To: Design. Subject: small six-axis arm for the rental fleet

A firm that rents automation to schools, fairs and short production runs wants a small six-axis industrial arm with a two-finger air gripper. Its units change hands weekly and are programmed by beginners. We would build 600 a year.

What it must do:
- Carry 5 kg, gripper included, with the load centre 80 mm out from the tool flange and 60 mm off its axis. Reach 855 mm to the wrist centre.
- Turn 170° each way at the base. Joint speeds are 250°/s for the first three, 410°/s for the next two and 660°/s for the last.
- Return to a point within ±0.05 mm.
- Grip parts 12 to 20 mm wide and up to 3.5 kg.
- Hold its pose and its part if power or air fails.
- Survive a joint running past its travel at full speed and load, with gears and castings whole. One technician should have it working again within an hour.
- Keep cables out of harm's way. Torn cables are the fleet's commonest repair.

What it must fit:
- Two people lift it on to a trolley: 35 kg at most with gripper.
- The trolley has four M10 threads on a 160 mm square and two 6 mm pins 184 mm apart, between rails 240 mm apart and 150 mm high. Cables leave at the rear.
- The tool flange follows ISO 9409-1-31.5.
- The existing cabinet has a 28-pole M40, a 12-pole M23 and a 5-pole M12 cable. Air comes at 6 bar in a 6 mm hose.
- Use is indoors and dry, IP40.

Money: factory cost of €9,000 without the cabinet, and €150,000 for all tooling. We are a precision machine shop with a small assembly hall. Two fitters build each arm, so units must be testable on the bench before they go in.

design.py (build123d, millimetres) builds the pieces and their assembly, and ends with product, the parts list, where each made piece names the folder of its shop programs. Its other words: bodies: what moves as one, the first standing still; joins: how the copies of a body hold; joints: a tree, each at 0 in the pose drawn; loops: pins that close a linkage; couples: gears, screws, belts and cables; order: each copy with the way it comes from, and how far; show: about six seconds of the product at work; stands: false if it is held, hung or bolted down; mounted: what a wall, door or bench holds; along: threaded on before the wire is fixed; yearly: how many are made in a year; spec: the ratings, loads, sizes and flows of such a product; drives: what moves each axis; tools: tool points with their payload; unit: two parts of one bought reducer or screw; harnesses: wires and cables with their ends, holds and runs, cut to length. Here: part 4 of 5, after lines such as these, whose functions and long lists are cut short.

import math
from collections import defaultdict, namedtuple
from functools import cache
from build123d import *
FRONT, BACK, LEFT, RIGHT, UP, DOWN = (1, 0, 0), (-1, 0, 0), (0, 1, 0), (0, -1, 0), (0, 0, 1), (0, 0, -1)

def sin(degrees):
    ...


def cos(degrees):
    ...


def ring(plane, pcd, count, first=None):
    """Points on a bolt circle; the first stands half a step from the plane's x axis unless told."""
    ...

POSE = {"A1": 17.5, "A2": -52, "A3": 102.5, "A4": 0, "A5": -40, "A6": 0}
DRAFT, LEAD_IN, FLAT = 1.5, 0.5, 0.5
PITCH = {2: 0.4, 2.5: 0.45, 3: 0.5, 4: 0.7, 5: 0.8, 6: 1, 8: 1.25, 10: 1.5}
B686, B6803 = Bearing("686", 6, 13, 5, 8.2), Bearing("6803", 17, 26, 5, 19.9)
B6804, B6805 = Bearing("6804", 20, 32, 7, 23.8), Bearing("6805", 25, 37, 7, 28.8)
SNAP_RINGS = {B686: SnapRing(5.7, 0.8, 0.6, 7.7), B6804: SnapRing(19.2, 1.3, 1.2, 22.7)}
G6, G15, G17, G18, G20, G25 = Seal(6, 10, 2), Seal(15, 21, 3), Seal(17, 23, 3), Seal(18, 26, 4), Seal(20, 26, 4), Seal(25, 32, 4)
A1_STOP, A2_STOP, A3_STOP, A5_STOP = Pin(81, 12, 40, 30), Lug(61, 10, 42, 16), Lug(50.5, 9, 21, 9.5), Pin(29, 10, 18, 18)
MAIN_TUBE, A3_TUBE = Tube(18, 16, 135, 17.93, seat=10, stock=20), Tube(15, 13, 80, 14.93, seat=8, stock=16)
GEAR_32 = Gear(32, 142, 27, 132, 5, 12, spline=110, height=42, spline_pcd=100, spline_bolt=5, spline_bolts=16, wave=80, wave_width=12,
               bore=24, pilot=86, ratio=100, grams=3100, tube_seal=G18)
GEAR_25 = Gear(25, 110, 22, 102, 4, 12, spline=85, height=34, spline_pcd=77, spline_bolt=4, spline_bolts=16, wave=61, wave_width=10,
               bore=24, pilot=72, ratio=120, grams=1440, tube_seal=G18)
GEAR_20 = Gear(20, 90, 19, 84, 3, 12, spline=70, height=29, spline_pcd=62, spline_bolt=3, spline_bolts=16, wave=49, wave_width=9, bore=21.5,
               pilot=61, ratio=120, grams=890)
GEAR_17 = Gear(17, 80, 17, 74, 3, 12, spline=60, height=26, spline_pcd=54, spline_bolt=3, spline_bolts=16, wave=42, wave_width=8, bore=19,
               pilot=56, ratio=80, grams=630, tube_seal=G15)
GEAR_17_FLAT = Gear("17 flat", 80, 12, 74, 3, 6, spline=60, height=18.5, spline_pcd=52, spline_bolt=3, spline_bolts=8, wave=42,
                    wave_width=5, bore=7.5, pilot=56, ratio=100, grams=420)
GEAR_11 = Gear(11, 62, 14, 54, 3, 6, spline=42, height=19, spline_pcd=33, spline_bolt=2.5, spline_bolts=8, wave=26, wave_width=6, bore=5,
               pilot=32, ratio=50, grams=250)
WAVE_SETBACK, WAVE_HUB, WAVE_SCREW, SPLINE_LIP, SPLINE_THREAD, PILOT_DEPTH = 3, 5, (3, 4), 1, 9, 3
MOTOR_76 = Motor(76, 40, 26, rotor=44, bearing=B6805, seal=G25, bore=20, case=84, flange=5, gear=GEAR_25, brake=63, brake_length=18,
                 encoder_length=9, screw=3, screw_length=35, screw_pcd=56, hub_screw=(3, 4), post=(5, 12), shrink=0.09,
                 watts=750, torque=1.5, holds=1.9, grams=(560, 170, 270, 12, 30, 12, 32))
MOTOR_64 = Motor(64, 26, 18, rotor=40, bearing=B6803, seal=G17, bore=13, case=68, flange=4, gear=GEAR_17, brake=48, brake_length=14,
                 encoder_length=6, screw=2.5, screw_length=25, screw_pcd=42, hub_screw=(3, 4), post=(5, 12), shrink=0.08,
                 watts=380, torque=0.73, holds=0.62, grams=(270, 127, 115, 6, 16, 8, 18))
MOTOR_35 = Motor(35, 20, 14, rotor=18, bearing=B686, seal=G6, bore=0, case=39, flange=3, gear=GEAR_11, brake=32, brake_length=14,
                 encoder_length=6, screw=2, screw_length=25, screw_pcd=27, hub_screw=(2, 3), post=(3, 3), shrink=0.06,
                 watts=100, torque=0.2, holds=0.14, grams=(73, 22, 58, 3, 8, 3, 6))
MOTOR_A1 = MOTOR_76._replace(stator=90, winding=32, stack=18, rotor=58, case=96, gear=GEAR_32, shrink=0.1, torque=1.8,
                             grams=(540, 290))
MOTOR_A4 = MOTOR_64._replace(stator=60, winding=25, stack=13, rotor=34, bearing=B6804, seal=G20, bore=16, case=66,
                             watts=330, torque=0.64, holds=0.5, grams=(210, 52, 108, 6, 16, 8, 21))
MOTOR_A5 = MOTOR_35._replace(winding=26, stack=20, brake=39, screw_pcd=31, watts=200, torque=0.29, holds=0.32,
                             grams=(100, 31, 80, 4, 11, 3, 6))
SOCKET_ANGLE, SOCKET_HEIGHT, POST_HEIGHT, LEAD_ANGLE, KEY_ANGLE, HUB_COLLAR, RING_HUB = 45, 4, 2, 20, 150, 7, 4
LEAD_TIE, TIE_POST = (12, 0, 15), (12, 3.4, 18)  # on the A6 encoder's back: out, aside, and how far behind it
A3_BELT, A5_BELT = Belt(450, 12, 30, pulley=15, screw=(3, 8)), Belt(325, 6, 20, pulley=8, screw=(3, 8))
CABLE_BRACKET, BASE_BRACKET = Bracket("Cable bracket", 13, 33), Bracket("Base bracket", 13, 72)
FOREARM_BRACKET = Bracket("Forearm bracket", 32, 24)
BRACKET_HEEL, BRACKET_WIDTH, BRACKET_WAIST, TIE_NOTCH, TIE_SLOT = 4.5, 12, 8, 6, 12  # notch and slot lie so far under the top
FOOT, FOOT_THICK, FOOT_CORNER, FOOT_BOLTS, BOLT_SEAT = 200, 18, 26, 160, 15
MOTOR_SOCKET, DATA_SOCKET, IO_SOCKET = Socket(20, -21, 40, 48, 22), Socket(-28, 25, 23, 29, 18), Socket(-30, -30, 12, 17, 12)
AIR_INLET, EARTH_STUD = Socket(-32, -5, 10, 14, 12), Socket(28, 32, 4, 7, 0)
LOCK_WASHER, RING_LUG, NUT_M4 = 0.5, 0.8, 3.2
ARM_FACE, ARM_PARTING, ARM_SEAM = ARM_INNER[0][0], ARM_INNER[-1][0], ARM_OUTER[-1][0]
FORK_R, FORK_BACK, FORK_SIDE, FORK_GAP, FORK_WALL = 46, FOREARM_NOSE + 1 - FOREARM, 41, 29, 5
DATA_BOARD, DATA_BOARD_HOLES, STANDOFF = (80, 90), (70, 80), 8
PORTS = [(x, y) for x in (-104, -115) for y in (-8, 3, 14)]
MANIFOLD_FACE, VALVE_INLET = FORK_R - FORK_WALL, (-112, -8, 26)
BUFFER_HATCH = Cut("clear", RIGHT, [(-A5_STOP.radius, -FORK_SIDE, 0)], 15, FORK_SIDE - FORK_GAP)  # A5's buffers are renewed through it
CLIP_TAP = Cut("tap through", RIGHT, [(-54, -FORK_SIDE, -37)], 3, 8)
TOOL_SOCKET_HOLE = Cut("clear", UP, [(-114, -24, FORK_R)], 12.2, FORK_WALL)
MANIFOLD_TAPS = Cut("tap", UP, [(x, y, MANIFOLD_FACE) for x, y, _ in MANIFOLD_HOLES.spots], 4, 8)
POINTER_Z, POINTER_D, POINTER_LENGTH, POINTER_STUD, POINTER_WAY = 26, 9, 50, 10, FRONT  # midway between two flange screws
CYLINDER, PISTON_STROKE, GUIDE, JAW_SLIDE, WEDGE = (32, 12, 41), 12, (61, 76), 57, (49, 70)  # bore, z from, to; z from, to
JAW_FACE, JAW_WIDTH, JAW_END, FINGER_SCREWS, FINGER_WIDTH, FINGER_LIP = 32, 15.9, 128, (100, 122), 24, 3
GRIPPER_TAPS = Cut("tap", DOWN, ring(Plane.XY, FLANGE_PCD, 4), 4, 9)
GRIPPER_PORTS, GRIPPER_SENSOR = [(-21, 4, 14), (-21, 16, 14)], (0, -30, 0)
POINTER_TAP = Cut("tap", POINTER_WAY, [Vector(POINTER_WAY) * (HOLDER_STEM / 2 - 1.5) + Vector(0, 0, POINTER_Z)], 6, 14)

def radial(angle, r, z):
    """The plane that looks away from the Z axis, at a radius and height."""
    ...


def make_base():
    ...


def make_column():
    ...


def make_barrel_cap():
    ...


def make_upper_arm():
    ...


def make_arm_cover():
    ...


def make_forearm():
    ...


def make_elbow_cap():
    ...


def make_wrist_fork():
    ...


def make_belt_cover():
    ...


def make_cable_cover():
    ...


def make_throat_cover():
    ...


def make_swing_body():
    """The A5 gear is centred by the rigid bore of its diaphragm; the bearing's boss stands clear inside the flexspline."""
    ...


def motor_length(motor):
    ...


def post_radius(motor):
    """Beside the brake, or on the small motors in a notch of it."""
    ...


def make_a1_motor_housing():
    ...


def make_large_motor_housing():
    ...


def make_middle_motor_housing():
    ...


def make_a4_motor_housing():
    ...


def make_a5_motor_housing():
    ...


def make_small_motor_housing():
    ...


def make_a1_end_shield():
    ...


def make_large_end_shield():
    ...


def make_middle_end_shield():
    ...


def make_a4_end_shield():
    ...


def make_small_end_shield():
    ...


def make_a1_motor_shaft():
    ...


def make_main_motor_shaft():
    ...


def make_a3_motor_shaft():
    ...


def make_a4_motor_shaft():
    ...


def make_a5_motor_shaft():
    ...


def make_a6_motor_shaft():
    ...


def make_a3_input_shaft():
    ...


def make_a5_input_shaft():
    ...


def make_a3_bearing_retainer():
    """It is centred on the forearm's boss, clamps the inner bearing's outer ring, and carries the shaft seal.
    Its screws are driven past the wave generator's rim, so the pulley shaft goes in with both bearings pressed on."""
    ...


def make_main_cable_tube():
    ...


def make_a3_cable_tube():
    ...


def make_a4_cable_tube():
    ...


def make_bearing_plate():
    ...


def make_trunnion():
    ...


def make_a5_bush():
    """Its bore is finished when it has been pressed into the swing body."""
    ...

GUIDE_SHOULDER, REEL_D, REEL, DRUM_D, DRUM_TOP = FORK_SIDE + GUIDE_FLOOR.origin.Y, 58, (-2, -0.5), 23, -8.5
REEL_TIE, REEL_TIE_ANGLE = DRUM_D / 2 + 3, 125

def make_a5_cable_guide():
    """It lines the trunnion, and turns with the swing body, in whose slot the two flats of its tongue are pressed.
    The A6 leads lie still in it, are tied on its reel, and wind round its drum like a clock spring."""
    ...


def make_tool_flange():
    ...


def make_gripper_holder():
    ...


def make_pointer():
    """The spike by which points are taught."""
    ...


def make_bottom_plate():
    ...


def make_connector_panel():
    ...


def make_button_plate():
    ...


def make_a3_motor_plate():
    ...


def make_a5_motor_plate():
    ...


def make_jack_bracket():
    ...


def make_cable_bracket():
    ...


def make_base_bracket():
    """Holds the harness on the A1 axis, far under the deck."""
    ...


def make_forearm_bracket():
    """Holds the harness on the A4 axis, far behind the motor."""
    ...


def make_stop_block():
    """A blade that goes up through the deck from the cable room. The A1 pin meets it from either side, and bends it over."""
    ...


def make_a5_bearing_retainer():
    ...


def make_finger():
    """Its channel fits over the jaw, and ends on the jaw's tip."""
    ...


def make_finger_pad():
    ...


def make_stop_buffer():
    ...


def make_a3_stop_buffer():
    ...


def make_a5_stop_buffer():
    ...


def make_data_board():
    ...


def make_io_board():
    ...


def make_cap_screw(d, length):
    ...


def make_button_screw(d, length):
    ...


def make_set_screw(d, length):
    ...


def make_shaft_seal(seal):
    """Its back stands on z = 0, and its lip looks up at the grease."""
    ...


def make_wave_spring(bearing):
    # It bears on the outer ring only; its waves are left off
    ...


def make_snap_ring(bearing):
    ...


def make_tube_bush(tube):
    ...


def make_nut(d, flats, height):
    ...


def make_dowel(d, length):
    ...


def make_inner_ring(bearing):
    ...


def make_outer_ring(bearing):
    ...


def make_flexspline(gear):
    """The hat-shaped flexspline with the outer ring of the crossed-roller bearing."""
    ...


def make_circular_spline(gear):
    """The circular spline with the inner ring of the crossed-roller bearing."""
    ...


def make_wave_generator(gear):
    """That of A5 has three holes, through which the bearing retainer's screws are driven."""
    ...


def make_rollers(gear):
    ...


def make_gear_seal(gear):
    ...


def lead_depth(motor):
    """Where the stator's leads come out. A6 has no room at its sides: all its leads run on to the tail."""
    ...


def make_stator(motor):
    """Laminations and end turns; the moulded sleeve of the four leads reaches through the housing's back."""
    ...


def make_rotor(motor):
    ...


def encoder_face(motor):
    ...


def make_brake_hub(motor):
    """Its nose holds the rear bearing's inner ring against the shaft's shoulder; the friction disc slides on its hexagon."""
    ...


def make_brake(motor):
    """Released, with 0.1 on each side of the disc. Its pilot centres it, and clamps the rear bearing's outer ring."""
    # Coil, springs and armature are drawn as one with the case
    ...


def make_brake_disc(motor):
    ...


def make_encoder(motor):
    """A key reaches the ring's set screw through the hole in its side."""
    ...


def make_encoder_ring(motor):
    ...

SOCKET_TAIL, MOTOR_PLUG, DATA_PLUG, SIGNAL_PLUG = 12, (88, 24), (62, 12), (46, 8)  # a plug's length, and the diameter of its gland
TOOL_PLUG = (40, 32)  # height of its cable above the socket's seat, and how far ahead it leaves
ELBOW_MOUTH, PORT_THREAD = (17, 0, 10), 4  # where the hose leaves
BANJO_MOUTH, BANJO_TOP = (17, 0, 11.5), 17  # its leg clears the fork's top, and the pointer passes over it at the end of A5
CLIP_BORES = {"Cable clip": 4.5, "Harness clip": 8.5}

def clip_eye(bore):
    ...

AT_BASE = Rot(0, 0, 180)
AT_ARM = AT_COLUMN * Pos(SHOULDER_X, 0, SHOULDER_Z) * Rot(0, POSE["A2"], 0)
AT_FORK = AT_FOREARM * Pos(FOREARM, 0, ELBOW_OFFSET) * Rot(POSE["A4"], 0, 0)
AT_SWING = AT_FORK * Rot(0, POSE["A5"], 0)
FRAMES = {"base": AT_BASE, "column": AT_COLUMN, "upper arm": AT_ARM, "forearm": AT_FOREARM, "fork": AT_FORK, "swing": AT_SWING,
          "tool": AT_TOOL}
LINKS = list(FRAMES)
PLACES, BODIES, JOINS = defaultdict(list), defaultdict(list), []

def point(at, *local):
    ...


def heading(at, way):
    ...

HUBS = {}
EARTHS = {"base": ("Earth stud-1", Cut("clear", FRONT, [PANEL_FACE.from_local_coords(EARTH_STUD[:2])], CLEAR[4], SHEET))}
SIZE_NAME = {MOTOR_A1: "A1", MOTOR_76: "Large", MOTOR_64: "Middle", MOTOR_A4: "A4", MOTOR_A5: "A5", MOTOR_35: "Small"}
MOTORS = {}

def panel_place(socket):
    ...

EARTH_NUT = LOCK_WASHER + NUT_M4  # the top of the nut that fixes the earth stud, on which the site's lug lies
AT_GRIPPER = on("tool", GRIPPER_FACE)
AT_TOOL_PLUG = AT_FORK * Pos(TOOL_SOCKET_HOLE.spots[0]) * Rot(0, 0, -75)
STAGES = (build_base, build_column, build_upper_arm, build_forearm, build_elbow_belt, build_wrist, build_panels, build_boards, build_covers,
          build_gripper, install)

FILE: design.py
# ---------------------------------------------------------------- wiring
# The cabinet holds the six servo drives, the supplies and the two-channel stop circuit, which cuts the drives and drops the brakes.
#   200 V phases     drives A1 to A6 > motor cable > motor socket > each stator; 3.6 to 0.7 A, three times that for a second
#   earth            motor socket > earth stud > a trunk with a splice in each link > the link's earth screw and its stators;
#                    0.05 ohm to the fork. The swing body is earthed by its stator, through the bare seats of the motor's housing
#   24 V brakes      brake output, 2 A > BRAKE, shared by the six > each brake's own return, which its drive switches.
#                    With the drives off, the cabinet's key switch closes the return of one chosen axis, and the button
#                    feeds BRAKE from RELEASE: it takes both to free a brake, and only that one opens
#   24 V data        0.5 A > data cable > data board, which gives 5.14 V +-2%, 0.5 A, and its cell's 3.6 V to the six encoders.
#                    At 60 C the AWG22 chain and its contacts lose 0.23 V: A6 gets 4.80 V at least, and A1 5.24 at most
#   encoder bus      one screened pair from the cabinet's bus master to A6, terminated at both; at 4 Mbit/s one request latches
#                    all six angles, and they are read in 125 us
#   24 V tool        3 A > signal cable > IO board and its fuse > six valve coils, and two 1.1 A feeds > tool socket > gripper's sensor
#   air, 6 bar       inlet > check valve > bistable valves > gripper

LINK_PINS, ENCODER_PINS = "+24V GND LINK_A LINK_B SCREEN ENC_A ENC_B SCREEN", "+5V GND VBAT ENC_A ENC_B SCREEN"
IO_PINS, VALVE_PINS = "IO_24V IO_0V IO_A IO_B IO_SCREEN", "VALVE_24V SHUT1 OPEN1 SHUT2 OPEN2 SHUT3 OPEN3"
TOOL_PINS = "TOOL1_24V TOOL2_24V OUT1 OUT2 IN1 IN2 IN3 IN4 IN5 IN6 IO_0V IO_0V"
PHASE_WIRE = {MOTOR_A1: (20, 3.6), MOTOR_76: (20, 3.6), MOTOR_64: (24, 2), MOTOR_A4: (24, 1.8), MOTOR_A5: (26, 1.1),
              MOTOR_35: (26, 0.7)}  # AWG, amps
BRAKE_AMPS, ENCODER_AMPS = (0.45, 0.45, 0.3, 0.3, 0.25, 0.2), 0.08
INLINE = {"A4": 11, "A5": 11, "A6": 7}  # columns of pins of the plug pairs that take all of a motor's leads
INLINE_X, INLINE_Y = -142, {"A5": -9, "A6": 21}  # on the fork's floor
PARTING_X, PARTING = 276, {"power parting": ("Micro-Fit 2x5", 26), "signal parting": ("Micro-Fit 2x8", -30)}  # and z, on the arm's roof
THREADED, REEL_Y = {"fitted_in_place": True}, REEL[0] - FORK_SIDE - 2.4
HOSE, PAIR = {"kind": "PU air hose", "d": 4}, {"kind": "2x0.08 screened twisted pair FEP robot cable", "d": 1.7}

def flex(gauge, colour):
    """Every single wire in the arm is fine-stranded, and insulated for the phases beside it."""
    return f"AWG{gauge} PTFE 600 V flex {colour}"


def end(copy, by, at, spot, out, row=None, **more):
    return {"on": copy, "by": by, "at": point(at, spot), "out": heading(at, out), **({"row": heading(at, row)} if row else {}), **more}


def cups(copy, at, count, columns, pitch):
    """The solder cups behind a panel socket."""
    middle = ((columns - 1) / 2, (count - 1) // columns / 2)
    pins = {str(k + 1): point(at, (k % columns - middle[0]) * pitch, (k // columns - middle[1]) * pitch, -SOCKET_TAIL)
            for k in range(count)}
    return end(copy, "solder", at, (0, 0, -SOCKET_TAIL), DOWN, FRONT, pins=pins)


def bracket_of(body, size):
    copy = next(name for name in BODIES[body] if name.startswith(size.name))
    return copy, PLACES[size.name][int(copy.split("-")[1]) - 1]


def tie(body, bundle, along, size=CABLE_BRACKET):
    """A tie on a link's cable bracket; the bundle lies before its upright."""
    copy, at = bracket_of(body, size)
    return {"tie": copy, "at": point(at, size.reach + bundle / 2, 0, size.height - TIE_NOTCH), "along": heading(FRAMES[body], along)}


def clipped(piece, number):
    at = PLACES[piece][number - 1]
    return {"by": f"{piece}-{number}", "at": point(at, clip_eye(CLIP_BORES[piece])), "along": heading(at, FRONT)}


def led(body, *spots):
    """Points in a link's frame along which the fitter leads a run."""
    return [point(FRAMES[body], spot) for spot in spots]


def motor_ends(axis, *names, **more):
    """Every stator has leads, A5's at its side and A6's at its tail. The larger brakes and encoders have sockets."""
    unit = MOTORS[axis]
    motor, at = unit["motor"], unit["at"]
    post, depth, tail = post_radius(motor), lead_depth(motor), -motor_length(motor)
    r, aside = motor.brake / 2 + SOCKET_HEIGHT * bool(motor.bore), at * Rot(0, 0, SOCKET_ANGLE if motor.bore else LEAD_ANGLE)
    places = [(at, (post + motor.post[0] / 2, 0, 1 - depth), FRONT) if motor is MOTOR_A5 else (at, (post, 0, -depth), DOWN)]
    if motor is MOTOR_35:
        places += [(aside, (post, 0, tail), DOWN), (aside, (*LEAD_TIE[:2], tail), DOWN)]
    else:
        places += [(aside, (r, 0, encoder_face(motor) + z / 2), FRONT) for z in (motor.brake_length, -motor.encoder_length)]
    kinds = [("lead", {"pitch": 2}), ("JST XH 3", more), ("JST PHD 12", more)] if motor.bore else [("lead", {"pitch": 0.6})] * 3
    return {f"{axis} {name}": end(unit[part], kind, *place, LEFT, **words)
            for name, part, (kind, words), place in zip(("power", "brake", "encoder"), ("stator", "brake", "encoder"), kinds, places)
            if name in names or not names}


def stator_plug(axis, side, mates):
    """The plug pair on the leads of A1 to A3: beside the encoder, or on the arm's roof. The leads get their housing
    when the stator has been shrunk in."""
    motor, at = MOTORS[axis]["motor"], MOTORS[axis]["at"]
    place = ((AT_ARM, (160, ARM_SEAM + 3.5, 14), (side, 0, 0), UP) if axis == "A3" else
             (at, (motor.brake / 2 + 3.5, 0, -motor_length(motor)), (0, 0, side), LEFT))
    return end("Upper arm-1" if axis == "A3" else MOTORS[axis]["encoder"], "Micro-Fit 2x2", *place, mates=mates, **THREADED)


def stator_leads(axis, *run):
    plug = stator_plug(axis, 1, f"Base.{axis} plug") | ({} if axis == "A3" else {"after": MOTORS[axis]["encoder"]})
    return harness(f"{axis} leads", f"@{axis} motor", {"plug": plug, **motor_ends(axis, "power")}, {}, [[f"{axis} power", *run, "plug"]],
                   [[net, f"plug.{n}", pin, wire, amps] for n, (net, pin, wire, amps) in enumerate(motor_pins(axis)[0], 1)])


def earth_ends(body, out, splice, along):
    """The ring under a link's earth screw, and the splice at which it and the link's stators leave the trunk."""
    (screw, tap), at = EARTHS[body], FRAMES[body]
    return {f"{body} earth": end(screw, "ring M4", at, Vector(tap.spots[0]) + Vector(tap.way) * LOCK_WASHER, out, tap.way),
            f"{body} splice": {"by": "splice", "body": body, "at": point(at, splice), "along": heading(at, along)}}


def breakout(axis):
    """Behind a motor, where its branch parts."""
    motor, at = MOTORS[axis]["motor"], MOTORS[axis]["at"] * Rot(0, 0, SOCKET_ANGLE - 5)
    return {"at": point(at, motor.brake / 2 + 21, 0, -motor_length(motor) - 14), "along": heading(at, UP)}


def motor_pins(axis):
    """Net, pin, wire and amps of a motor: its power, what its brake and encoder take in, and what they pass on to the next."""
    k, (gauge, amps) = list(POSE).index(axis), PHASE_WIRE[MOTORS[axis]["motor"]]
    power = [(f"{axis}_{phase}", f"{axis} power.{pin}", flex(gauge, colour), amps)
             for pin, (phase, colour) in enumerate(zip("UVW", ("red", "white", "black")), 1)]

    def chain(out):
        feed = 22 if k + out < 5 else 26  # the last leg feeds one encoder, and winds at A5
        return [("BRAKE", f"{axis} brake.{2 + out}", flex(24, "yellow"), round(sum(BRAKE_AMPS[k + out:]), 2)),
                *((net, f"{axis} encoder.{pin + 6 * out}", flex(feed if pin < 3 else 28, {1: "red", 2: "black"}.get(pin, "orange")),
                   round(ENCODER_AMPS * (6 - k - out), 2) if pin < 3 else 0.02) for pin, net in enumerate(ENCODER_PINS.split(), 1))]
    return ([*power, ("PE", f"{axis} power.4", flex(min(gauge, 22), "green-yellow"), 0)],
            [(f"{axis}_RETURN", f"{axis} brake.1", flex(28, "violet"), BRAKE_AMPS[k]), *chain(0)], chain(1) * (axis != "A6"))


def inline_pins(axis):
    """Column by column; the third stays empty, between the phases and the signals."""
    columns = INLINE[axis]
    return [column + row * columns for column in range(1, columns + 1) if column != 3 for row in (0, 1)]


def pin_to_pin(nets, a, b, gauge, amps):
    colours = ["red" if "24V" in net else "black" if net in ("GND", "IO_0V") else None for net in nets.split()]
    return [[net, f"{a}.{pin}", f"{b}.{pin}", flex(gauge, colour) if colour else flex(26, ("grey", "white")[pin % 2]),
             amps if colour else 0.5 if "OUT" in net else 0.05] for pin, (net, colour) in enumerate(zip(nets.split(), colours), 1)]


def arm_wires():
    """Phases and brake returns run from the motor socket to each motor; earth, brake feed and encoder bus are chained."""
    splices, rings = ([f"{body} {part}.1" for body in LINKS if body in EARTHS] for part in ("splice", "earth"))
    wires = [["PE", a, b, flex(18, "green-yellow")] for a, b in (*zip(["motors.19", *splices], splices), *zip(splices, rings))]
    wires.append(["RELEASE", "motors.28", "button.1", flex(26, "orange"), max(BRAKE_AMPS)])
    feeds = ["motors.21", *(f"encoders.{pin + 1}" for pin in range(6))]
    for k, axis in enumerate(POSE):
        power, taken, passed = motor_pins(axis)
        pins = [f"{axis} plug.{n}" for n in inline_pins(axis)] if axis in INLINE else [f"{axis} plug.{n + 1}" for n in range(len(power))]
        pins += [row[1] for row in taken + passed] * (axis not in INLINE)
        if axis == "A5":
            wires.append(["BRAKE", feeds[0], "button.2", *taken[1][2:]])
            feeds[0] = "button.2"
        link = "fork" if axis == "A6" else MOTORS[axis]["body"]
        feeds = [*(f"motors.{3 * k + pin + 1}" for pin in range(3)), f"{link} splice.1", f"motors.{22 + k}", *feeds]
        wires += [[net, feed, pin, wire, amps] for (net, _, wire, amps), feed, pin in zip(power + taken, feeds, pins)]
        feeds = pins[len(power + taken):]
    return wires + pin_to_pin(IO_PINS, "signals", "io", 22, 3)


def harness(name, after, ends, holds, runs, wires, *hoses):
    """The two wires of each RS-485 line are a twisted pair in a screen, which has a pin of its own in every plug."""
    data = [wire for wire in wires if wire[0].endswith(("_A", "_B", "SCREEN"))]
    poles = [(net, *a.split("."), *b.split(".")) for net, a, b, *_ in data]
    pairs = [{**PAIR, "from": poles[k][1], "to": poles[k][3],
              "cores": [[net, a, b, colour, 0.05] for (net, _, a, _, b), colour in zip(poles[k:], ("white", "green", "drain"))]}
             for k in range(0, len(poles), 3)]
    return {"name": name, "after": after, "ends": ends, "holds": holds, "runs": runs, "wires": [wire for wire in wires if wire not in data],
            "cables": [*pairs, *hoses]}


def parting(out, other):
    """The harness runs through the A3 belt's loop; it parts beside it, so that the belt can be changed."""
    return {**{name: end("Upper arm-1", kind, AT_ARM, (PARTING_X, ARM_SEAM + 3.5, z), out, UP, mates=f"{other}.{name}", **THREADED)
               for name, (kind, z) in PARTING.items()},
            "union": end("Upper arm-1", "fitting", AT_ARM, (PARTING_X - 6, ARM_SEAM + 5, 39), out, mates=f"{other}.union")}


def arm_harness(name, ends, holds, runs, hose):
    """The arm's wires on one side of the parting."""
    wires, used = [], dict.fromkeys(PARTING, 0)
    for net, a, b, *rest in arm_wires():
        here, plug = [pole.split(".")[0] in ends for pole in (a, b)], list(PARTING)[not net.endswith(("_U", "_V", "_W", "PE"))]
        used[plug] += here[0] != here[1]
        wires += [[net, *(pole if own else f"{plug}.{used[plug]}" for pole, own in zip((a, b), here)), *rest]] * any(here)
    return harness(name, "Cable clip-1", ends, holds, runs, wires, {**HOSE, "from": hose, "to": "union"})


def branches(axis, *lengths):
    return [[axis, length, f"{axis} {part}"] for part, length in zip(("power", "brake", "encoder"), lengths)]


def inline_plug(axis, side, **more):
    """That of A4 hangs on a bracket in the elbow's window; those of A5 and A6 lie on the fork's floor."""
    kind = f"Micro-Fit 2x{INLINE[axis]}"
    if axis == "A4":
        copy, at = bracket_of("forearm", CABLE_BRACKET)
        return end(copy, kind, at, (CABLE_BRACKET.reach + 3.5, 0, CABLE_BRACKET.height - TIE_NOTCH), (0, -side, 0), UP, **more)
    return end("Wrist fork-1", kind, AT_FORK, (INLINE_X, INLINE_Y[axis], 4 - MANIFOLD_FACE), (-side, 0, 0), LEFT, **more)


def wrist_leads(axis, after, runs, **holds):
    """They are on the motor before it goes in; only those of A6 are threaded without their housing."""
    rows, plug = [row for part in motor_pins(axis) for row in part], inline_plug(axis, 1, mates=f"Forearm.{axis} plug")
    return harness(f"{axis} leads", after, {"plug": plug | THREADED if axis == "A6" else plug, **motor_ends(axis, after=MOTORS[axis]["encoder"])},
                   holds, runs, [[net, f"plug.{n}", pin, wire, amps] for n, (net, pin, wire, amps) in zip(inline_pins(axis), rows)])


def clock_spring(count=13):
    """From the clip on the cheek, round the drum and in to the tie on the reel."""
    outer, wrap = -CLIP_TAP.spots[0][2] - clip_eye(CLIP_BORES["Cable clip"])[1] + 1, 450 + REEL_TIE_ANGLE - POSE["A5"]
    turns = [(outer + (REEL_TIE - outer) * k / count, wrap * k / count - 90) for k in range(count)]
    return led("fork", *((r * cos(a), REEL_Y, r * sin(a)) for r, a in turns))


def jumper(name, after, a, b, run, nets, gauge, amps):
    return harness(name, after, {"a": a, "b": b}, {}, [{"via": ["a", *run, "b"], "cover": "twisted"}],
                   pin_to_pin(nets, "a", "b", gauge, amps))


def line(name, a, b, run, cable):
    return {"name": name, "ends": {"a": a, "b": b}, "runs": [["a", *run, "b"]], "cables": [{**cable, "from": "a", "to": "b"}]}


def supply(name, start, run, leaves, cable):
    # A ready-made line to the cabinet or the air main; it is drawn only as far as the bench's top
    return line(name, start, {"by": "open", "at": point(AT_BASE, leaves[0]), "out": heading(AT_BASE, leaves[1])}, run, cable)


def plugged(kind, by, socket, plug):
    return end(f"{kind} socket-1", by, panel_place(socket), (0, 0, plug[0]), UP, drawn=f"{kind} plug-1")


def hose_end(piece, number, mouth):
    return end(f"{piece}-{number}", "fitting", PLACES[piece][number - 1], mouth, FRONT)


# Between the ties on the two sides of a joint the wires lie loose and greased, with no cover, so that each twists by itself.
# They lie straight along A1 for 210 mm, along A2 for 180, along A3 for 145 and along A4 for 205. Those stretches alone take
# 810, 650, 980 and 930 degrees a metre; the screened pairs bear 1180, the wires 2000 or more. They fill under 45% of the bushes.
# Over A5 the leads only bend, in a clock spring. The slack in the base and behind the button lets their plates be laid aside.
BASE_HARNESS = arm_harness(
    "Base", hose="air",
    ends={"motors": cups("Motor socket-1", panel_place(MOTOR_SOCKET), 28, 7, 3),
          "signals": cups("Signal socket-1", panel_place(IO_SOCKET), 5, 3, 2),
          "air": end("Air inlet-1", "fitting", panel_place(AIR_INLET), (0, 0, -SOCKET_TAIL), DOWN),
          "encoders": {"board": "Data board-1", "ref": "J2"},
          **earth_ends("base", UP, (-112, 28, 58), (2, 0, 1)), **earth_ends("column", (-1, 0, -2), (57, -83, 362), (1, 0, 1)),
          **earth_ends("upper arm", FRONT, (132, 147, -21), UP), **parting(BACK, "Forearm"),
          **{name: socket for axis in ("A1", "A2", "A3") for name, socket in motor_ends(axis, "brake", "encoder", **THREADED).items()},
          **{f"{axis} plug": stator_plug(axis, -1, f"{axis} leads.plug") for axis in ("A1", "A2", "A3")}},
    holds={"panel": {"at": point(AT_BASE, -45, 0, 84), "along": heading(AT_BASE, FRONT)}, "deck": tie("base", 9.5, UP, BASE_BRACKET),
           "barrel": tie("column", 9.5, RIGHT), "shoulder": clipped("Harness clip", 1), "waist": clipped("Harness clip", 2),
           "A1": breakout("A1"), "A2": breakout("A2")},
    runs=[["motors", 80, "panel"], ["signals", 85, "panel"], ["air", 90, "panel"], ["panel", 85, "base splice", 24, "base earth"],
          ["encoders", 150, *led("base", (-45, 25, 45), (-80, 15, 55)), "panel"],
          ["panel", 198, *led("base", (-10, 18, 84), (28, 32, 74), (48, 14, 56), (28, 0, 48), (7, 0, 64)), "deck",
           382, *led("column", (0, 0, 170), (0, 0, 299), (3, 6, 328), (20, -4, 350), (29, -30, 342)), "barrel",
           340, *led("column", (41, -82, 335), (56, -90, 335), (71, -82, 335), (75, -60, 335), (75, 95, 335)),
           *led("upper arm", (0, 122, 0), (8, 142, 0), (27, 149, 0)), "shoulder"],
          ["barrel", 121, *led("column", (42, -76, 345), (40, -62, 356), (22, -44, 340)), "A1"], ["A1", 41, "A1 brake"], ["A1", 27, "A1 encoder"],
          ["barrel", 132, *led("column", (42, -76, 346), (41, -62, 359), (30, -44, 346), (25, -28, 320)), "A1 plug"],
          ["barrel", 90, *led("column", (42, -78, 322), (54, -70, 300)), "A2"], ["A2", 41, "A2 brake"], ["A2", 27, "A2 encoder"],
          ["barrel", 95, *led("column", (44, -78, 324), (62, -76, 308), (74, -56, 301)), "A2 plug"],
          ["barrel", 47, "column splice", 24, "column earth"],
          ["shoulder", 59, "waist", 168, *led("upper arm", (165, 149, -26), (215, 149, -35)), "signal parting"],
          {"via": ["waist", 166, *led("upper arm", (160, 153, 23), (195, 149, 32), (230, 148, 31)), "power parting"], "dressed": True},
          ["waist", 171, *led("upper arm", (148, 146, 30), (215, 146, 38)), "union"],
          ["waist", 43, "A3 plug"], ["waist", 75, "A3 brake"], ["waist", 74, "A3 encoder"], ["waist", 36, "upper arm splice", 35, "upper arm earth"]])
FOREARM_HARNESS = arm_harness(
    "Forearm", hose="valve air",
    ends={**parting(FRONT, "Base"),
          **earth_ends("forearm", (1, -3, 0.6), (34, 6, 106), (-1, 2, 0)), **earth_ends("fork", DOWN, (-97, -34, 4), (0, -1, 3)),
          **{f"{axis} plug": inline_plug(axis, -1, mates=f"{axis} leads.plug", **THREADED) for axis in INLINE},
          "button": end("Brake button-1", "solder", PLACES["Brake button"][0], (0, 0, -16), DOWN, LEFT, pitch=5),
          "io": {"board": "IO board-1", "ref": "J1", **THREADED},
          "valve air": end("Valve block-1", "fitting", AT_FORK, VALVE_INLET, FRONT, after="Valve block-1")},
    holds={"elbow": clipped("Harness clip", 3), "forearm": tie("forearm", 8, FRONT, FOREARM_BRACKET), "fork": tie("fork", 6, FRONT)},
    runs=[["power parting", 50, "elbow"], ["signal parting", 53, "elbow"], ["union", 68, "elbow"],
          ["elbow", 325, *led("upper arm", (343, 148, 0), (359, 141, 0), (365, 124, 0)),
           *led("forearm", (0, 12, 0), (0, -21, 0), (0, -35, 6), (0, -41, 22), (-5, -26, 55), (-3, -8, 78)), "forearm",
           287, *led("forearm", (115, 0, 88)), *led("fork", (-183, 0, -2), (-152, -9, -14)), "fork"],
          ["forearm", 381, *led("forearm", (115, 0, 93)),
           *led("fork", (-183, 0, 3), (-152, -4, -12), (-121, -6, -27), (-95, -8, -22), (-84, -8, 0), (-94, -8, 22)), "valve air"],
          ["forearm", 115, *led("forearm", (36, 6, 78), (28, 14, 55), (5, 19, 51), (-4, 20, 62)), "A4 plug"],
          ["forearm", 165, *led("forearm", (45, -16, 90), (62, -34, 70), (90, -36, 68), (102, -28, 90), (93, -14, 108)), "button"],
          ["forearm", 48, "forearm splice", 28, "forearm earth"],
          ["fork", 105, *led("fork", (-100, -15, -26), (-92, 0, -32), (-108, 6, -37)), "A5 plug"],
          ["fork", 110, *led("fork", (-96, -14, -27), (-86, 4, -33), (-100, 21, -37)), "A6 plug"],
          ["fork", 115, *led("fork", (-103, -22, -23), (-103, -31, -8), (-125, -28, -5), (-141, -17, -12)), "io"],
          ["fork", 56, *led("fork", (-99, -24, -20)), "fork splice", 26, "fork earth"]])
HARNESSES = [
    BASE_HARNESS, FOREARM_HARNESS, stator_leads("A1", 18), stator_leads("A2", 18), stator_leads("A3", 42, *led("upper arm", (188, 152, 17))),
    wrist_leads("A4", "@A4 motor", [["plug", 108, *led("forearm", (60, 26, 104)), "A4"], *branches("A4", 48, 35, 26)], A4=breakout("A4")),
    wrist_leads("A5", "@A5 motor", [["plug", 75, *led("fork", (-169, -3, -30), (-172, 12, -14)), "A5"], *branches("A5", 29, 31, 39)],
                A5={"at": point(AT_FORK, -154, 9, 2), "along": heading(AT_FORK, (2, -2, 1))}),
    wrist_leads("A6", "A5 cable guide-1",
                [{"via": ["plug", 198, *led("fork", (-174, 14, -38), (-179, -5, -38), (-172, -26, -38), (-150, -31, -38), (-110, -30, -35),
                                            (-92, -37, -27), (-78, -45, -27)), "cheek"], "cover": "ties"},
                 {"via": ["cheek", 292, *clock_spring(), "reel"], "cover": "braid"},
                 ["reel", 101, *led("swing", (-14, -47, 3), (-8, -46, -3), (0, -36, 0), (-3, -22, 0), (-14, -11, -5), (-28, 0, -3)), "A6"],
                 *branches("A6", 17, 16, 15)],
                cheek=clipped("Cable clip", 1) | {"after": "Cable clip-1"},
                reel={"tie": "A5 cable guide-1", "at": point(AT_SWING, REEL_TIE * cos(REEL_TIE_ANGLE), REEL_Y, REEL_TIE * sin(REEL_TIE_ANGLE)),
                      "along": heading(AT_SWING, (-sin(REEL_TIE_ANGLE), 0, cos(REEL_TIE_ANGLE)))},
                A6={"tie": MOTORS["A6"]["encoder"], "along": heading(AT_SWING, FRONT), "after": MOTORS["A6"]["encoder"],
                    "at": point(MOTORS["A6"]["at"] * Rot(0, 0, LEAD_ANGLE), *LEAD_TIE[:2], -motor_length(MOTOR_35) - LEAD_TIE[2])}),
    jumper("Data link", "@connector panel", cups("Data socket-1", panel_place(DATA_SOCKET), 8, 4, 3),
           {"board": "Data board-1", "ref": "J1"},
           [220, *led("base", (-75, -35, 50), (-20, -45, 85), (0, -25, 60))], LINK_PINS, 24, 0.2),
    jumper("Tool link", "Tool socket-1", cups("Tool socket-1", AT_FORK * Pos(TOOL_SOCKET_HOLE.spots[0]), 12, 4, 2),
           {"board": "IO board-1", "ref": "J2"},
           [90, *led("fork", (-115, -27, 14), (-128, -29, -2), (-142, -24, -4), (-148, -20, 6))], TOOL_PINS, 26, 1.1),
    jumper("Valve leads", "Valve block-1", end("Valve block-1", "lead", AT_FORK, (-155, -12, 20), RIGHT, FRONT, pitch=1.2),
           {"board": "IO board-1", "ref": "J3"},
           [75, *led("fork", (-156, -22, 4), (-163, -22, -4), (-170, -22, 4))], VALVE_PINS, 24, 0.15),
    supply("Motor cable", plugged("Motor", "M40", MOTOR_SOCKET, MOTOR_PLUG), [120], ((-293, 20, 10), UP),
           {"kind": "servo motor cable black", "d": 19, "amps": 3.6}),
    supply("Data cable", plugged("Data", "M23", DATA_SOCKET, DATA_PLUG), [125], ((-310, -28, 6), (3, 0, 1)),
           {"kind": "screened data cable grey", "d": 9, "amps": 0.2}),
    supply("Signal cable", plugged("Signal", "M12 5", IO_SOCKET, SIGNAL_PLUG), [210], ((-340, -30, 6), (1, 0, 4)),
           {"kind": "screened data cable black", "d": 6, "amps": 3}),
    supply("Air supply", end("Air inlet-1", "fitting", panel_place(AIR_INLET), (0, 0, AIR_INLET.height), UP),
           [212], ((-330, -75, 4), (4, 2, 3)),
           {"kind": "PU air hose blue", "d": 6}),
    {"name": "Earth lead", "after": "@connector panel",
     "ends": {"stud": end("Earth stud-1", "ring M4", panel_place(EARTH_STUD), (0, 0, EARTH_NUT), FRONT, UP),
              "bench": {"by": "open", "at": point(AT_BASE, -283, 28, 4), "out": heading(AT_BASE, (1, 0, 1))}},
     "runs": [["stud", 185, *led("base", (-160, 55, 18), (-215, 38, 5), (-258, 28, 18)), "bench"]],
     "wires": [["PE", "stud.1", "bench.1", "4 mm2 green-yellow"]]},
    line("Sensor cable", end("Tool socket-1", "M12 12", AT_TOOL_PLUG, (TOOL_PLUG[1], 0, TOOL_PLUG[0]), FRONT, drawn="Tool plug-1"),
         end("Gripper body-1", "lead", AT_GRIPPER, GRIPPER_SENSOR, DOWN),
         [770, *led("fork", (-88, -82, 92), (-46, -76, 112), (1, -60, 117), (44, -50, 112), (89, -40, 113), (126, -40, 83), (156, -40, 28),
                    (157, -40, -47), (155, -20, -122), (113, -20, -98), (106, -20, -14), (128, -20, 60))],
         {"kind": "sensor robot cable grey", "d": 4, "amps": 0.1}),
    *(line(f"Gripper hose {k + 1}", hose_end("Valve elbow", k + 1, BANJO_MOUTH), hose_end("Gripper elbow", k + 1, ELBOW_MOUTH),
           [500, *led("fork", (-50, -44, 66), (-10, -100, 42), (50, -115, 48), (100, -60, 90))],
           {**HOSE, "kind": "PU air hose clear"}) for k in range(2)),
]

# ---------------------------------------------------------------- the pieces

WHITE, WHITE_PLASTIC = "#eef0ea paint", "#eef0ea plastic"
MADE = {
    ("aluminium A356", "black paint"): ["Base"],
    ("aluminium A356", WHITE): ["Column", "Upper arm", "Forearm", "Wrist fork", "Swing body"],
    ("ABS", WHITE_PLASTIC): ["Barrel cap", "Arm cover", "Elbow cap", "Belt cover", "Cable cover", "Throat cover"],
    ("aluminium 6061-T6", "black anodised aluminium"): [f"{size} motor housing" for size in SIZE_NAME.values()],
    ("aluminium 6061-T6", "aluminium"): [*(f"{size} end shield" for size in ("A1", "Large", "Middle", "A4", "Small")), "Gripper holder",
                                         "Bearing plate", "A3 bearing retainer"],
    ("steel C45", "steel"): ["A1 motor shaft", "Main motor shaft", "A3 motor shaft", "A4 motor shaft", "A5 motor shaft", "A6 motor shaft",
                             "A3 input shaft", "A5 input shaft"],
    ("steel C45", "blackened steel"): ["Trunnion"],
    ("bronze CuSn8", "brass"): ["A5 bush"],
    ("mild steel S235", "zinc steel"): ["Stop block"],
    ("stainless steel 304", "stainless steel"): ["Main cable tube", "A3 cable tube", "A4 cable tube", "Tool flange", "Pointer",
                                                 "A5 bearing retainer"],
    ("steel DC01", "zinc steel"): ["Bottom plate", "A3 motor plate", "A5 motor plate", "Jack bracket", "Cable bracket", "Base bracket",
                                   "Forearm bracket"],
    ("steel DC01", "black paint"): ["Connector panel"],
    ("aluminium 5052-H32", "#c4e2e2 paint"): ["Button plate"],
    ("aluminium 6061-T6", "#4a4c4e anodised aluminium"): ["Finger"],
    ("rubber NBR", "black rubber"): ["Finger pad"],
    ("acetal (POM)", "white plastic"): ["Stop buffer", "A3 stop buffer", "A5 stop buffer", "A5 cable guide"],
    ("FR4", "green"): ["Data board", "IO board"],
}
PIECES = {name: {"folder": name.lower().replace(" ", "_"), "material": material, "finish": finish}
          for (material, finish), names in MADE.items() for name in names}


def unit(name, grams, finish="steel", material="steel", threads=()):
    return {"bought": name, "grams": grams, "finish": finish, "material": material, **({"threads": list(threads)} if threads else {})}


def threads(d, spots, way, depth, male=False, pitch=None):
    return [{"male": male, "d": d, "pitch": pitch or PITCH[d], "from": list(Vector(p)), "to": list(Vector(p) - Vector(way) * depth)}
            for p in spots]


def coupling(socket, male=False):
    return threads(socket.thread - 2, [(0, 0, socket.height)], UP, socket.height - 3, male, pitch=1)


for gear in (GEAR_32, GEAR_25, GEAR_20, GEAR_17, GEAR_17_FLAT, GEAR_11):
    name = f"strain wave reducer size {gear.size}, {gear.ratio}:1, with crossed-roller bearing"
    taps = threads(gear.spline_bolt, ring(Plane.XY.offset(gear.height), gear.spline_pcd, gear.spline_bolts), UP, SPLINE_THREAD)
    PIECES |= {f"Flexspline {gear.size}": unit(name, round(0.47 * gear.grams), "blackened steel"),
               f"Circular spline {gear.size}": unit(name, round(0.37 * gear.grams), threads=taps),
               f"Wave generator {gear.size}": unit(name, round(0.1 * gear.grams)),
               f"Crossed rollers {gear.size}": unit(name, round(0.06 * gear.grams), "chrome"),
               f"Gear seal {gear.size}": unit(name, 2, "black rubber", "rubber NBR")}
for motor, size in SIZE_NAME.items():
    kit = f"frameless servo motor {motor.stator} mm 200 V {motor.watts} W {motor.torque} N m"
    brake = f"spring-applied brake {motor.brake} x {motor.brake_length} mm 24 V {motor.holds} N m, with varistor"
    encoder = f"absolute encoder kit {motor.brake} mm 5 V RS-485" + ", bus terminated" * (motor is MOTOR_35)
    parts = (("stator", kit, "copper"), ("rotor", kit, "steel"), ("brake", brake, "zinc steel"), ("brake disc", brake, "#5a4632 plastic"),
             ("encoder", encoder, "black plastic"), ("encoder ring", encoder, "steel"),
             ("brake hub", f"hexagon hub for a {motor.brake} mm brake, bore {motor.bearing.bore - 1}", "steel"))
    PIECES |= {f"{size} {part}": unit(name, grams, finish) for (part, name, finish), grams in zip(parts, motor.grams)}
PIECES |= {"Shaft seal {}x{}x{}".format(*seal): unit("radial shaft seal G {}x{}x{}".format(*seal), round(seal.outside * seal.width / 50, 1),
                                                     "black rubber", "rubber NBR") for seal in (G6, G15, G17, G18, G20, G25)}
PIECES |= {f"Wave spring {b.outside}": {**unit(f"wave spring washer for a {b.outside} mm bearing, free height 1.6", round(b.outside / 40, 1),
                                               material="spring steel"), "flexible": True} for b in (B686, B6803, B6804, B6805)}
PIECES |= {f"Tube bush {bore}": unit(f"flanged cable bush for a {bore} mm bore", 0.3, "white plastic", "acetal (POM)")
           for bore in (MAIN_TUBE.bore, A3_TUBE.bore)}
for name in PLACES:
    for kind, standard in (("Cap screw", "ISO4762"), ("Button screw", "ISO7380"), ("Set screw", "ISO4026"), ("Dowel", "ISO2338"),
                           ("Nut", "ISO4032")):
        if name.startswith(kind):
            PIECES[name] = {"bought": name.replace(kind, standard)}
PIECES |= {f"Stop pin {p.d}x{p.length}": unit(f"hardened dowel pin ISO 8734 {p.d} m6 x {p.length}", round(p.d ** 2 * p.length / 162))
           for p in (A1_STOP, A5_STOP)}
PIECES |= {f"Snap ring {b.bore}": unit(f"snap ring SW {b.bore} for a shaft", round(b.bore ** 2 / 380, 1), "blackened steel", "spring steel")
           for b in SNAP_RINGS}
PIECES |= {name: unit(f"P clip {bore} mm", 1, "white plastic", "PA6") for name, bore in CLIP_BORES.items()}
PIECES |= {f"Bearing {b.name} {part}": {"bought": f"BEARING {b.name}"} for b in (B686, B6803, B6804, B6805) for part in ("inner", "outer")}
PIECES |= {f"Lock nut M{d}": unit(f"panel lock nut M{d}x1", round(d * d / 160 + 1, 1), "nickel", "brass",
                                  threads(d, [(0, 0, 3)], UP, 3, pitch=1)) for d in (10, 12, 16, 23, 40)}
for name, what, socket, grams in (("Motor socket", "M40 panel socket 28-pole 630 V", MOTOR_SOCKET, 110),
                                  ("Data socket", "M23 panel socket 12-pole", DATA_SOCKET, 40),
                                  ("Signal socket", "M12 panel socket 5-pole, male contacts, 4 A", IO_SOCKET, 12),
                                  ("Tool socket", "M12 panel socket 12-pole, female contacts, 1.5 A", IO_SOCKET, 12),
                                  ("Air inlet", "bulkhead push-in fitting, 6 to 4 mm hose", AIR_INLET, 12)):
    PIECES[name] = unit(what, grams, "nickel", "brass",
                        threads(socket.thread, [(0, 0, 0)], UP, SOCKET_TAIL, male=True,
                                pitch=1) + coupling(socket, male=True) * (socket is not AIR_INLET))
for axis, belt, grams in (("A3", A3_BELT, 55), ("A5", A5_BELT, 15)):
    PIECES |= {f"{axis} {part} pulley": unit(f"timing pulley HTD 5M {belt.teeth} teeth, bored for the {part} shaft", grams, "aluminium",
                                             "aluminium") for part in ("motor", "input")}
    PIECES[f"{axis} belt"] = unit(f"timing belt HTD {belt.length}-5M-{belt.width}", grams // 2, "black rubber", "rubber CR")
PORT_STUD = threads(5, [(0, 0, 0)], UP, PORT_THREAD, male=True)
GRIPPER_UNIT = f"pneumatic parallel gripper with cylinder of {CYLINDER[0]} mm bore, long guides, 15 mm stroke, with position sensor"

PIECES |= {
    "Standoff": {"bought": f"STANDOFF M3x{STANDOFF}"},
    "Bench bolt": unit("socket head cap screw M10x30, class 12.9", 29, "blackened steel",
                       threads=threads(10, [(0, 0, 0)], UP, BOLT_SEAT, male=True)),
    "Earth stud": unit("earth stud M4x16", 3, "brass", "brass", threads(4, [(0, 0, 0)], UP, 16, male=True)),
    "Toothed lock washer": unit("toothed lock washer DIN 6797 for M4", 0.1, "zinc steel"),
    "Blanking plug": unit(f"flush blanking plug for a {BUFFER_HATCH.d} mm hole", 0.4, "black plastic", "LDPE"),
    "Eye bolt": unit("eye bolt DIN 580 M8", 60, "zinc steel", threads=threads(8, [(0, 0, 0)], UP, 13, male=True)),
    "Motor plug": unit("M40 plug 28-pole", 160, "black plastic", "PA6", coupling(MOTOR_SOCKET)),
    "Data plug": unit("M23 plug 12-pole", 80, "nickel", "brass", coupling(DATA_SOCKET)),
    "Signal plug": unit("M12 plug 5-pole, 4 A", 25, "black plastic", "PA6", coupling(IO_SOCKET)),
    "Tool plug": unit("M12 angled plug 12-pole", 30, "black plastic", "PA6", coupling(IO_SOCKET)),
    "Brake button": unit("guarded push button 16 mm 24 V", 14, "black plastic", "PA6",
                         threads(16, [(0, 0, 0)], UP, 16, male=True, pitch=1)),
    "Valve block": unit("manifold with inlet check valve and three bistable 5/2 double solenoid valves 24 V 1 W", 200, "aluminium", "aluminium",
                        threads(5, [(x, y, MANIFOLD_FACE) for x, y in PORTS], UP, 6) + threads(4, MANIFOLD_TAPS.spots, UP, 8)),
    "Blanking screw": unit("blanking screw M5 with gasket", 2, "blackened steel", threads=PORT_STUD),
    "Valve elbow": unit("push-in banjo elbow fitting M5 with hexagon socket and gasket, for 4 mm hose", 5, "#1f6fb5 plastic", "brass", PORT_STUD),
    "Gripper elbow": unit("metal push-in elbow fitting M5 with gasket, for 4 mm hose", 5, "nickel", "brass", PORT_STUD),
    "Gripper body": unit(GRIPPER_UNIT, 440, "aluminium", "aluminium",
                         threads(4, GRIPPER_TAPS.spots, DOWN, GRIPPER_TAPS.depth) + threads(5, GRIPPER_PORTS, BACK, 6)),
    "Gripper cap": unit(GRIPPER_UNIT, 8, "#1f6fb5 plastic", "PA6"),
    "Gripper piston": unit(GRIPPER_UNIT, 70),
    "Gripper jaw": unit(GRIPPER_UNIT, 125, "blackened steel", threads=threads(4, [(0, JAW_FACE, z) for z in FINGER_SCREWS], LEFT, 9)),
}
for name, held in HUBS.items():
    mouths = [radial(way, held.outside / 2, held.z) for way in held.ways]
    PIECES[name]["threads"] = [thread for mouth in mouths
                               for thread in threads(held.screw[0], [mouth.origin], mouth.z_dir, (held.outside - held.shaft) / 2 + FLAT)]
PIECES["Pointer"]["threads"] = threads(6, [(0, 0, -2)], UP, POINTER_STUD - 2, male=True)
PIECES["Gripper holder"]["threads"] = threads(6, POINTER_TAP.spots, POINTER_WAY, POINTER_STUD + 2)


def copies(name, piece):
    return [place * piece for place in PLACES[name]]


if __name__ == "__main__":
    assembly = Compound(children=[
        *copies("Base", make_base()),  # Base
        *copies("Column", make_column()),  # Column
        *copies("Upper arm", make_upper_arm()),  # Upper arm
        *copies("Forearm", make_forearm()),  # Forearm
        *copies("Wrist fork", make_wrist_fork()),  # Wrist fork
        *copies("Swing body", make_swing_body()),  # Swing body
        *copies("Barrel cap", make_barrel_cap()),  # Barrel cap
        *copies("Arm cover", make_arm_cover()),  # Arm cover
        *copies("Elbow cap", make_elbow_cap()),  # Elbow cap
        *copies("Belt cover", make_belt_cover()),  # Belt cover
        *copies("Cable cover", make_cable_cover()),  # Cable cover
        *copies("Throat cover", make_throat_cover()),  # Throat cover
        *copies("A1 motor housing", make_a1_motor_housing()),  # A1 motor housing
        *copies("Large motor housing", make_large_motor_housing()),  # Large motor housing
        *copies("Middle motor housing", make_middle_motor_housing()),  # Middle motor housing
        *copies("A4 motor housing", make_a4_motor_housing()),  # A4 motor housing
        *copies("A5 motor housing", make_a5_motor_housing()),  # A5 motor housing
        *copies("Small motor housing", make_small_motor_housing()),  # Small motor housing
        *copies("A1 end shield", make_a1_end_shield()),  # A1 end shield
        *copies("Large end shield", make_large_end_shield()),  # Large end shield
        *copies("Middle end shield", make_middle_end_shield()),  # Middle end shield
        *copies("A4 end shield", make_a4_end_shield()),  # A4 end shield
        *copies("Small end shield", make_small_end_shield()),  # Small end shield
        *copies("Gripper holder", make_gripper_holder()),  # Gripper holder
        *copies("Bearing plate", make_bearing_plate()),  # Bearing plate
        *copies("A1 motor shaft", make_a1_motor_shaft()),  # A1 motor shaft
        *copies("Main motor shaft", make_main_motor_shaft()),  # Main motor shaft
        *copies("A3 motor shaft", make_a3_motor_shaft()),  # A3 motor shaft
        *copies("A4 motor shaft", make_a4_motor_shaft()),  # A4 motor shaft
        *copies("A5 motor shaft", make_a5_motor_shaft()),  # A5 motor shaft
        *copies("A6 motor shaft", make_a6_motor_shaft()),  # A6 motor shaft
        *copies("A3 input shaft", make_a3_input_shaft()),  # A3 input shaft
        *copies("A5 input shaft", make_a5_input_shaft()),  # A5 input shaft
        *copies("Trunnion", make_trunnion()),  # Trunnion
        *copies("A5 bush", make_a5_bush()),  # A5 bush
        *copies("A5 cable guide", make_a5_cable_guide()),  # A5 cable guide
        *copies("A3 bearing retainer", make_a3_bearing_retainer()),  # A3 bearing retainer
        *copies("A5 bearing retainer", make_a5_bearing_retainer()),  # A5 bearing retainer
        *copies("Stop block", make_stop_block()),  # Stop block
        *copies("Main cable tube", make_main_cable_tube()),  # Main cable tube
        *copies("A3 cable tube", make_a3_cable_tube()),  # A3 cable tube
        *copies("A4 cable tube", make_a4_cable_tube()),  # A4 cable tube
        *copies("Tool flange", make_tool_flange()),  # Tool flange
        *copies("Pointer", make_pointer()),  # Pointer
        *copies("Bottom plate", make_bottom_plate()),  # Bottom plate
        *copies("A3 motor plate", make_a3_motor_plate()),  # A3 motor plate
        *copies("A5 motor plate", make_a5_motor_plate()),  # A5 motor plate
        *copies("Jack bracket", make_jack_bracket()),  # Jack bracket
        *copies("Cable bracket", make_cable_bracket()),  # Cable bracket
        *copies("Base bracket", make_base_bracket()),  # Base bracket
        *copies("Forearm bracket", make_forearm_bracket()),  # Forearm bracket
        *copies("Connector panel", make_connector_panel()),  # Connector panel
        *copies("Button plate", make_button_plate()),  # Button plate
        *copies("Finger", make_finger()),  # Finger
        *copies("Finger pad", make_finger_pad()),  # Finger pad
        *copies("Stop buffer", make_stop_buffer()),  # Stop buffer
        *copies("A3 stop buffer", make_a3_stop_buffer()),  # A3 stop buffer
        *copies("A5 stop buffer", make_a5_stop_buffer()),  # A5 stop buffer
        *copies("Data board", make_data_board()),  # Data board
        *copies("IO board", make_io_board()),  # IO board
        *copies("Flexspline 32", make_flexspline(GEAR_32)),  # Flexspline 32
        *copies("Circular spline 32", make_circular_spline(GEAR_32)),  # Circular spline 32
        *copies("Wave generator 32", make_wave_generator(GEAR_32)),  # Wave generator 32
        *copies("Crossed rollers 32", make_rollers(GEAR_32)),  # Crossed rollers 32
        *copies("Gear seal 32", make_gear_seal(GEAR_32)),  # Gear seal 32
        *copies("Flexspline 25", make_flexspline(GEAR_25)),  # Flexspline 25
        *copies("Circular spline 25", make_circular_spline(GEAR_25)),  # Circular spline 25
        *copies("Wave generator 25", make_wave_generator(GEAR_25)),  # Wave generator 25
        *copies("Crossed rollers 25", make_rollers(GEAR_25)),  # Crossed rollers 25
        *copies("Gear seal 25", make_gear_seal(GEAR_25)),  # Gear seal 25
        *copies("Flexspline 20", make_flexspline(GEAR_20)),  # Flexspline 20
        *copies("Circular spline 20", make_circular_spline(GEAR_20)),  # Circular spline 20
        *copies("Wave generator 20", make_wave_generator(GEAR_20)),  # Wave generator 20
        *copies("Crossed rollers 20", make_rollers(GEAR_20)),  # Crossed rollers 20
        *copies("Gear seal 20", make_gear_seal(GEAR_20)),  # Gear seal 20
        *copies("Flexspline 17", make_flexspline(GEAR_17)),  # Flexspline 17
        *copies("Circular spline 17", make_circular_spline(GEAR_17)),  # Circular spline 17
        *copies("Wave generator 17", make_wave_generator(GEAR_17)),  # Wave generator 17
        *copies("Crossed rollers 17", make_rollers(GEAR_17)),  # Crossed rollers 17
        *copies("Gear seal 17", make_gear_seal(GEAR_17)),  # Gear seal 17
        *copies("Flexspline 17 flat", make_flexspline(GEAR_17_FLAT)),  # Flexspline 17 flat
        *copies("Circular spline 17 flat", make_circular_spline(GEAR_17_FLAT)),  # Circular spline 17 flat
        *copies("Wave generator 17 flat", make_wave_generator(GEAR_17_FLAT)),  # Wave generator 17 flat
        *copies("Crossed rollers 17 flat", make_rollers(GEAR_17_FLAT)),  # Crossed rollers 17 flat
        *copies("Gear seal 17 flat", make_gear_seal(GEAR_17_FLAT)),  # Gear seal 17 flat
        *copies("Flexspline 11", make_flexspline(GEAR_11)),  # Flexspline 11
        *copies("Circular spline 11", make_circular_spline(GEAR_11)),  # Circular spline 11
        *copies("Wave generator 11", make_wave_generator(GEAR_11)),  # Wave generator 11
        *copies("Crossed rollers 11", make_rollers(GEAR_11)),  # Crossed rollers 11
        *copies("Gear seal 11", make_gear_seal(GEAR_11)),  # Gear seal 11
        *copies("A1 stator", make_stator(MOTOR_A1)),  # A1 stator
        *copies("A1 rotor", make_rotor(MOTOR_A1)),  # A1 rotor
        *copies("Large stator", make_stator(MOTOR_76)),  # Large stator
        *copies("Large rotor", make_rotor(MOTOR_76)),  # Large rotor
        *copies("Large brake", make_brake(MOTOR_76)),  # Large brake
        *copies("Large brake disc", make_brake_disc(MOTOR_76)),  # Large brake disc
        *copies("Large encoder", make_encoder(MOTOR_76)),  # Large encoder
        *copies("Large encoder ring", make_encoder_ring(MOTOR_76)),  # Large encoder ring
        *copies("Large brake hub", make_brake_hub(MOTOR_76)),  # Large brake hub
        *copies("Middle stator", make_stator(MOTOR_64)),  # Middle stator
        *copies("Middle rotor", make_rotor(MOTOR_64)),  # Middle rotor
        *copies("Middle brake", make_brake(MOTOR_64)),  # Middle brake
        *copies("Middle brake disc", make_brake_disc(MOTOR_64)),  # Middle brake disc
        *copies("Middle encoder", make_encoder(MOTOR_64)),  # Middle encoder
        *copies("Middle encoder ring", make_encoder_ring(MOTOR_64)),  # Middle encoder ring
        *copies("Middle brake hub", make_brake_hub(MOTOR_64)),  # Middle brake hub
        *copies("A4 stator", make_stator(MOTOR_A4)),  # A4 stator
        *copies("A4 rotor", make_rotor(MOTOR_A4)),  # A4 rotor
        *copies("A4 brake", make_brake(MOTOR_A4)),  # A4 brake
        *copies("A4 brake disc", make_brake_disc(MOTOR_A4)),  # A4 brake disc
        *copies("A4 encoder", make_encoder(MOTOR_A4)),  # A4 encoder
        *copies("A4 encoder ring", make_encoder_ring(MOTOR_A4)),  # A4 encoder ring
        *copies("A4 brake hub", make_brake_hub(MOTOR_A4)),  # A4 brake hub
        *copies("A5 stator", make_stator(MOTOR_A5)),  # A5 stator
        *copies("A5 rotor", make_rotor(MOTOR_A5)),  # A5 rotor
        *copies("A5 brake", make_brake(MOTOR_A5)),  # A5 brake
        *copies("A5 brake disc", make_brake_disc(MOTOR_A5)),  # A5 brake disc
        *copies("A5 encoder", make_encoder(MOTOR_A5)),  # A5 encoder
        *copies("A5 encoder ring", make_encoder_ring(MOTOR_A5)),  # A5 encoder ring
        *copies("A5 brake hub", make_brake_hub(MOTOR_A5)),  # A5 brake hub
        *copies("Small stator", make_stator(MOTOR_35)),  # Small stator
        *copies("Small rotor", make_rotor(MOTOR_35)),  # Small rotor
        *copies("Small brake", make_brake(MOTOR_35)),  # Small brake
        *copies("Small brake disc", make_brake_disc(MOTOR_35)),  # Small brake disc
        *copies("Small encoder", make_encoder(MOTOR_35)),  # Small encoder
        *copies("Small encoder ring", make_encoder_ring(MOTOR_35)),  # Small encoder ring
        *copies("Small brake hub", make_brake_hub(MOTOR_35)),  # Small brake hub
        *copies("Shaft seal 6x10x2", make_shaft_seal(G6)),  # Shaft seal 6x10x2
        *copies("Shaft seal 15x21x3", make_shaft_seal(G15)),  # Shaft seal 15x21x3
        *copies("Shaft seal 17x23x3", make_shaft_seal(G17)),  # Shaft seal 17x23x3
        *copies("Shaft seal 18x26x4", make_shaft_seal(G18)),  # Shaft seal 18x26x4
        *copies("Shaft seal 20x26x4", make_shaft_seal(G20)),  # Shaft seal 20x26x4
        *copies("Shaft seal 25x32x4", make_shaft_seal(G25)),  # Shaft seal 25x32x4
        *copies("Wave spring 13", make_wave_spring(B686)),  # Wave spring 13
        *copies("Wave spring 26", make_wave_spring(B6803)),  # Wave spring 26
        *copies("Wave spring 32", make_wave_spring(B6804)),  # Wave spring 32
        *copies("Wave spring 37", make_wave_spring(B6805)),  # Wave spring 37
        *copies("Snap ring 6", make_snap_ring(B686)),  # Snap ring 6
        *copies("Snap ring 20", make_snap_ring(B6804)),  # Snap ring 20
        *copies("Tube bush 16", make_tube_bush(MAIN_TUBE)),  # Tube bush 16
        *copies("Tube bush 13", make_tube_bush(A3_TUBE)),  # Tube bush 13
        *copies("Nut M4", make_nut(4, 7, NUT_M4)),  # Nut M4
        *copies("Cap screw M2.5x6", make_cap_screw(2.5, 6)),  # Cap screw M2.5x6
        *copies("Cap screw M4x8", make_cap_screw(4, 8)),  # Cap screw M4x8
        *copies("Button screw M4x8", make_button_screw(4, 8)),  # Button screw M4x8
        *copies("Set screw M3x4", make_set_screw(3, 4)),  # Set screw M3x4
        *copies("Cap screw M3x35", make_cap_screw(3, 35)),  # Cap screw M3x35
        *copies("Set screw M2x3", make_set_screw(2, 3)),  # Set screw M2x3
        *copies("Cap screw M5x40", make_cap_screw(5, 40)),  # Cap screw M5x40
        *copies("Cap screw M5x16", make_cap_screw(5, 16)),  # Cap screw M5x16
        *copies("Cap screw M4x35", make_cap_screw(4, 35)),  # Cap screw M4x35
        *copies("Cap screw M4x16", make_cap_screw(4, 16)),  # Cap screw M4x16
        *copies("Cap screw M3x25", make_cap_screw(3, 25)),  # Cap screw M3x25
        *copies("Cap screw M2.5x25", make_cap_screw(2.5, 25)),  # Cap screw M2.5x25
        *copies("Cap screw M3x30", make_cap_screw(3, 30)),  # Cap screw M3x30
        *copies("Button screw M3x6", make_button_screw(3, 6)),  # Button screw M3x6
        *copies("Cap screw M3x16", make_cap_screw(3, 16)),  # Cap screw M3x16
        *copies("Cap screw M3x8", make_cap_screw(3, 8)),  # Cap screw M3x8
        *copies("Cap screw M2x25", make_cap_screw(2, 25)),  # Cap screw M2x25
        *copies("Cap screw M3x20", make_cap_screw(3, 20)),  # Cap screw M3x20
        *copies("Cap screw M2.5x12", make_cap_screw(2.5, 12)),  # Cap screw M2.5x12
        *copies("Cap screw M3x14", make_cap_screw(3, 14)),  # Cap screw M3x14
        *copies("Button screw M4x12", make_button_screw(4, 12)),  # Button screw M4x12
        *copies("Button screw M3x8", make_button_screw(3, 8)),  # Button screw M3x8
        *copies("Cap screw M3x18", make_cap_screw(3, 18)),  # Cap screw M3x18
        *copies("Dowel 4x10", make_dowel(4, 10)),  # Dowel 4x10
        *copies("Button screw M3x12", make_button_screw(3, 12)),  # Button screw M3x12
        *copies("Cap screw M3x6", make_cap_screw(3, 6)),  # Cap screw M3x6
        *copies("Set screw M3x8", make_set_screw(3, 8)),  # Set screw M3x8
        *copies("Dowel 5x10", make_dowel(5, 10)),  # Dowel 5x10
        *copies("Cap screw M5x12", make_cap_screw(5, 12)),  # Cap screw M5x12
        *copies("Dowel 3x8", make_dowel(3, 8)),  # Dowel 3x8
        *copies("Cap screw M4x12", make_cap_screw(4, 12)),  # Cap screw M4x12
        *copies("Stop pin 12x40", make_dowel(A1_STOP.d, A1_STOP.length)),  # Stop pin 12x40
        *copies("Stop pin 10x18", make_dowel(A5_STOP.d, A5_STOP.length)),  # Stop pin 10x18
        *copies("Bearing 686 inner", make_inner_ring(B686)),  # Bearing 686 inner
        *copies("Bearing 686 outer", make_outer_ring(B686)),  # Bearing 686 outer
        *copies("Bearing 6803 inner", make_inner_ring(B6803)),  # Bearing 6803 inner
        *copies("Bearing 6803 outer", make_outer_ring(B6803)),  # Bearing 6803 outer
        *copies("Bearing 6804 inner", make_inner_ring(B6804)),  # Bearing 6804 inner
        *copies("Bearing 6804 outer", make_outer_ring(B6804)),  # Bearing 6804 outer
        *copies("Bearing 6805 inner", make_inner_ring(B6805)),  # Bearing 6805 inner
        *copies("Bearing 6805 outer", make_outer_ring(B6805)),  # Bearing 6805 outer
        *copies("Lock nut M10", make_nut(10, 13, 3)),  # Lock nut M10
        *copies("Lock nut M12", make_nut(12, 15, 3)),  # Lock nut M12
        *copies("Lock nut M16", make_nut(16, 19, 3)),  # Lock nut M16
        *copies("Lock nut M23", make_nut(23, 27, 3)),  # Lock nut M23
        *copies("Lock nut M40", make_nut(40, 44, 3)),  # Lock nut M40
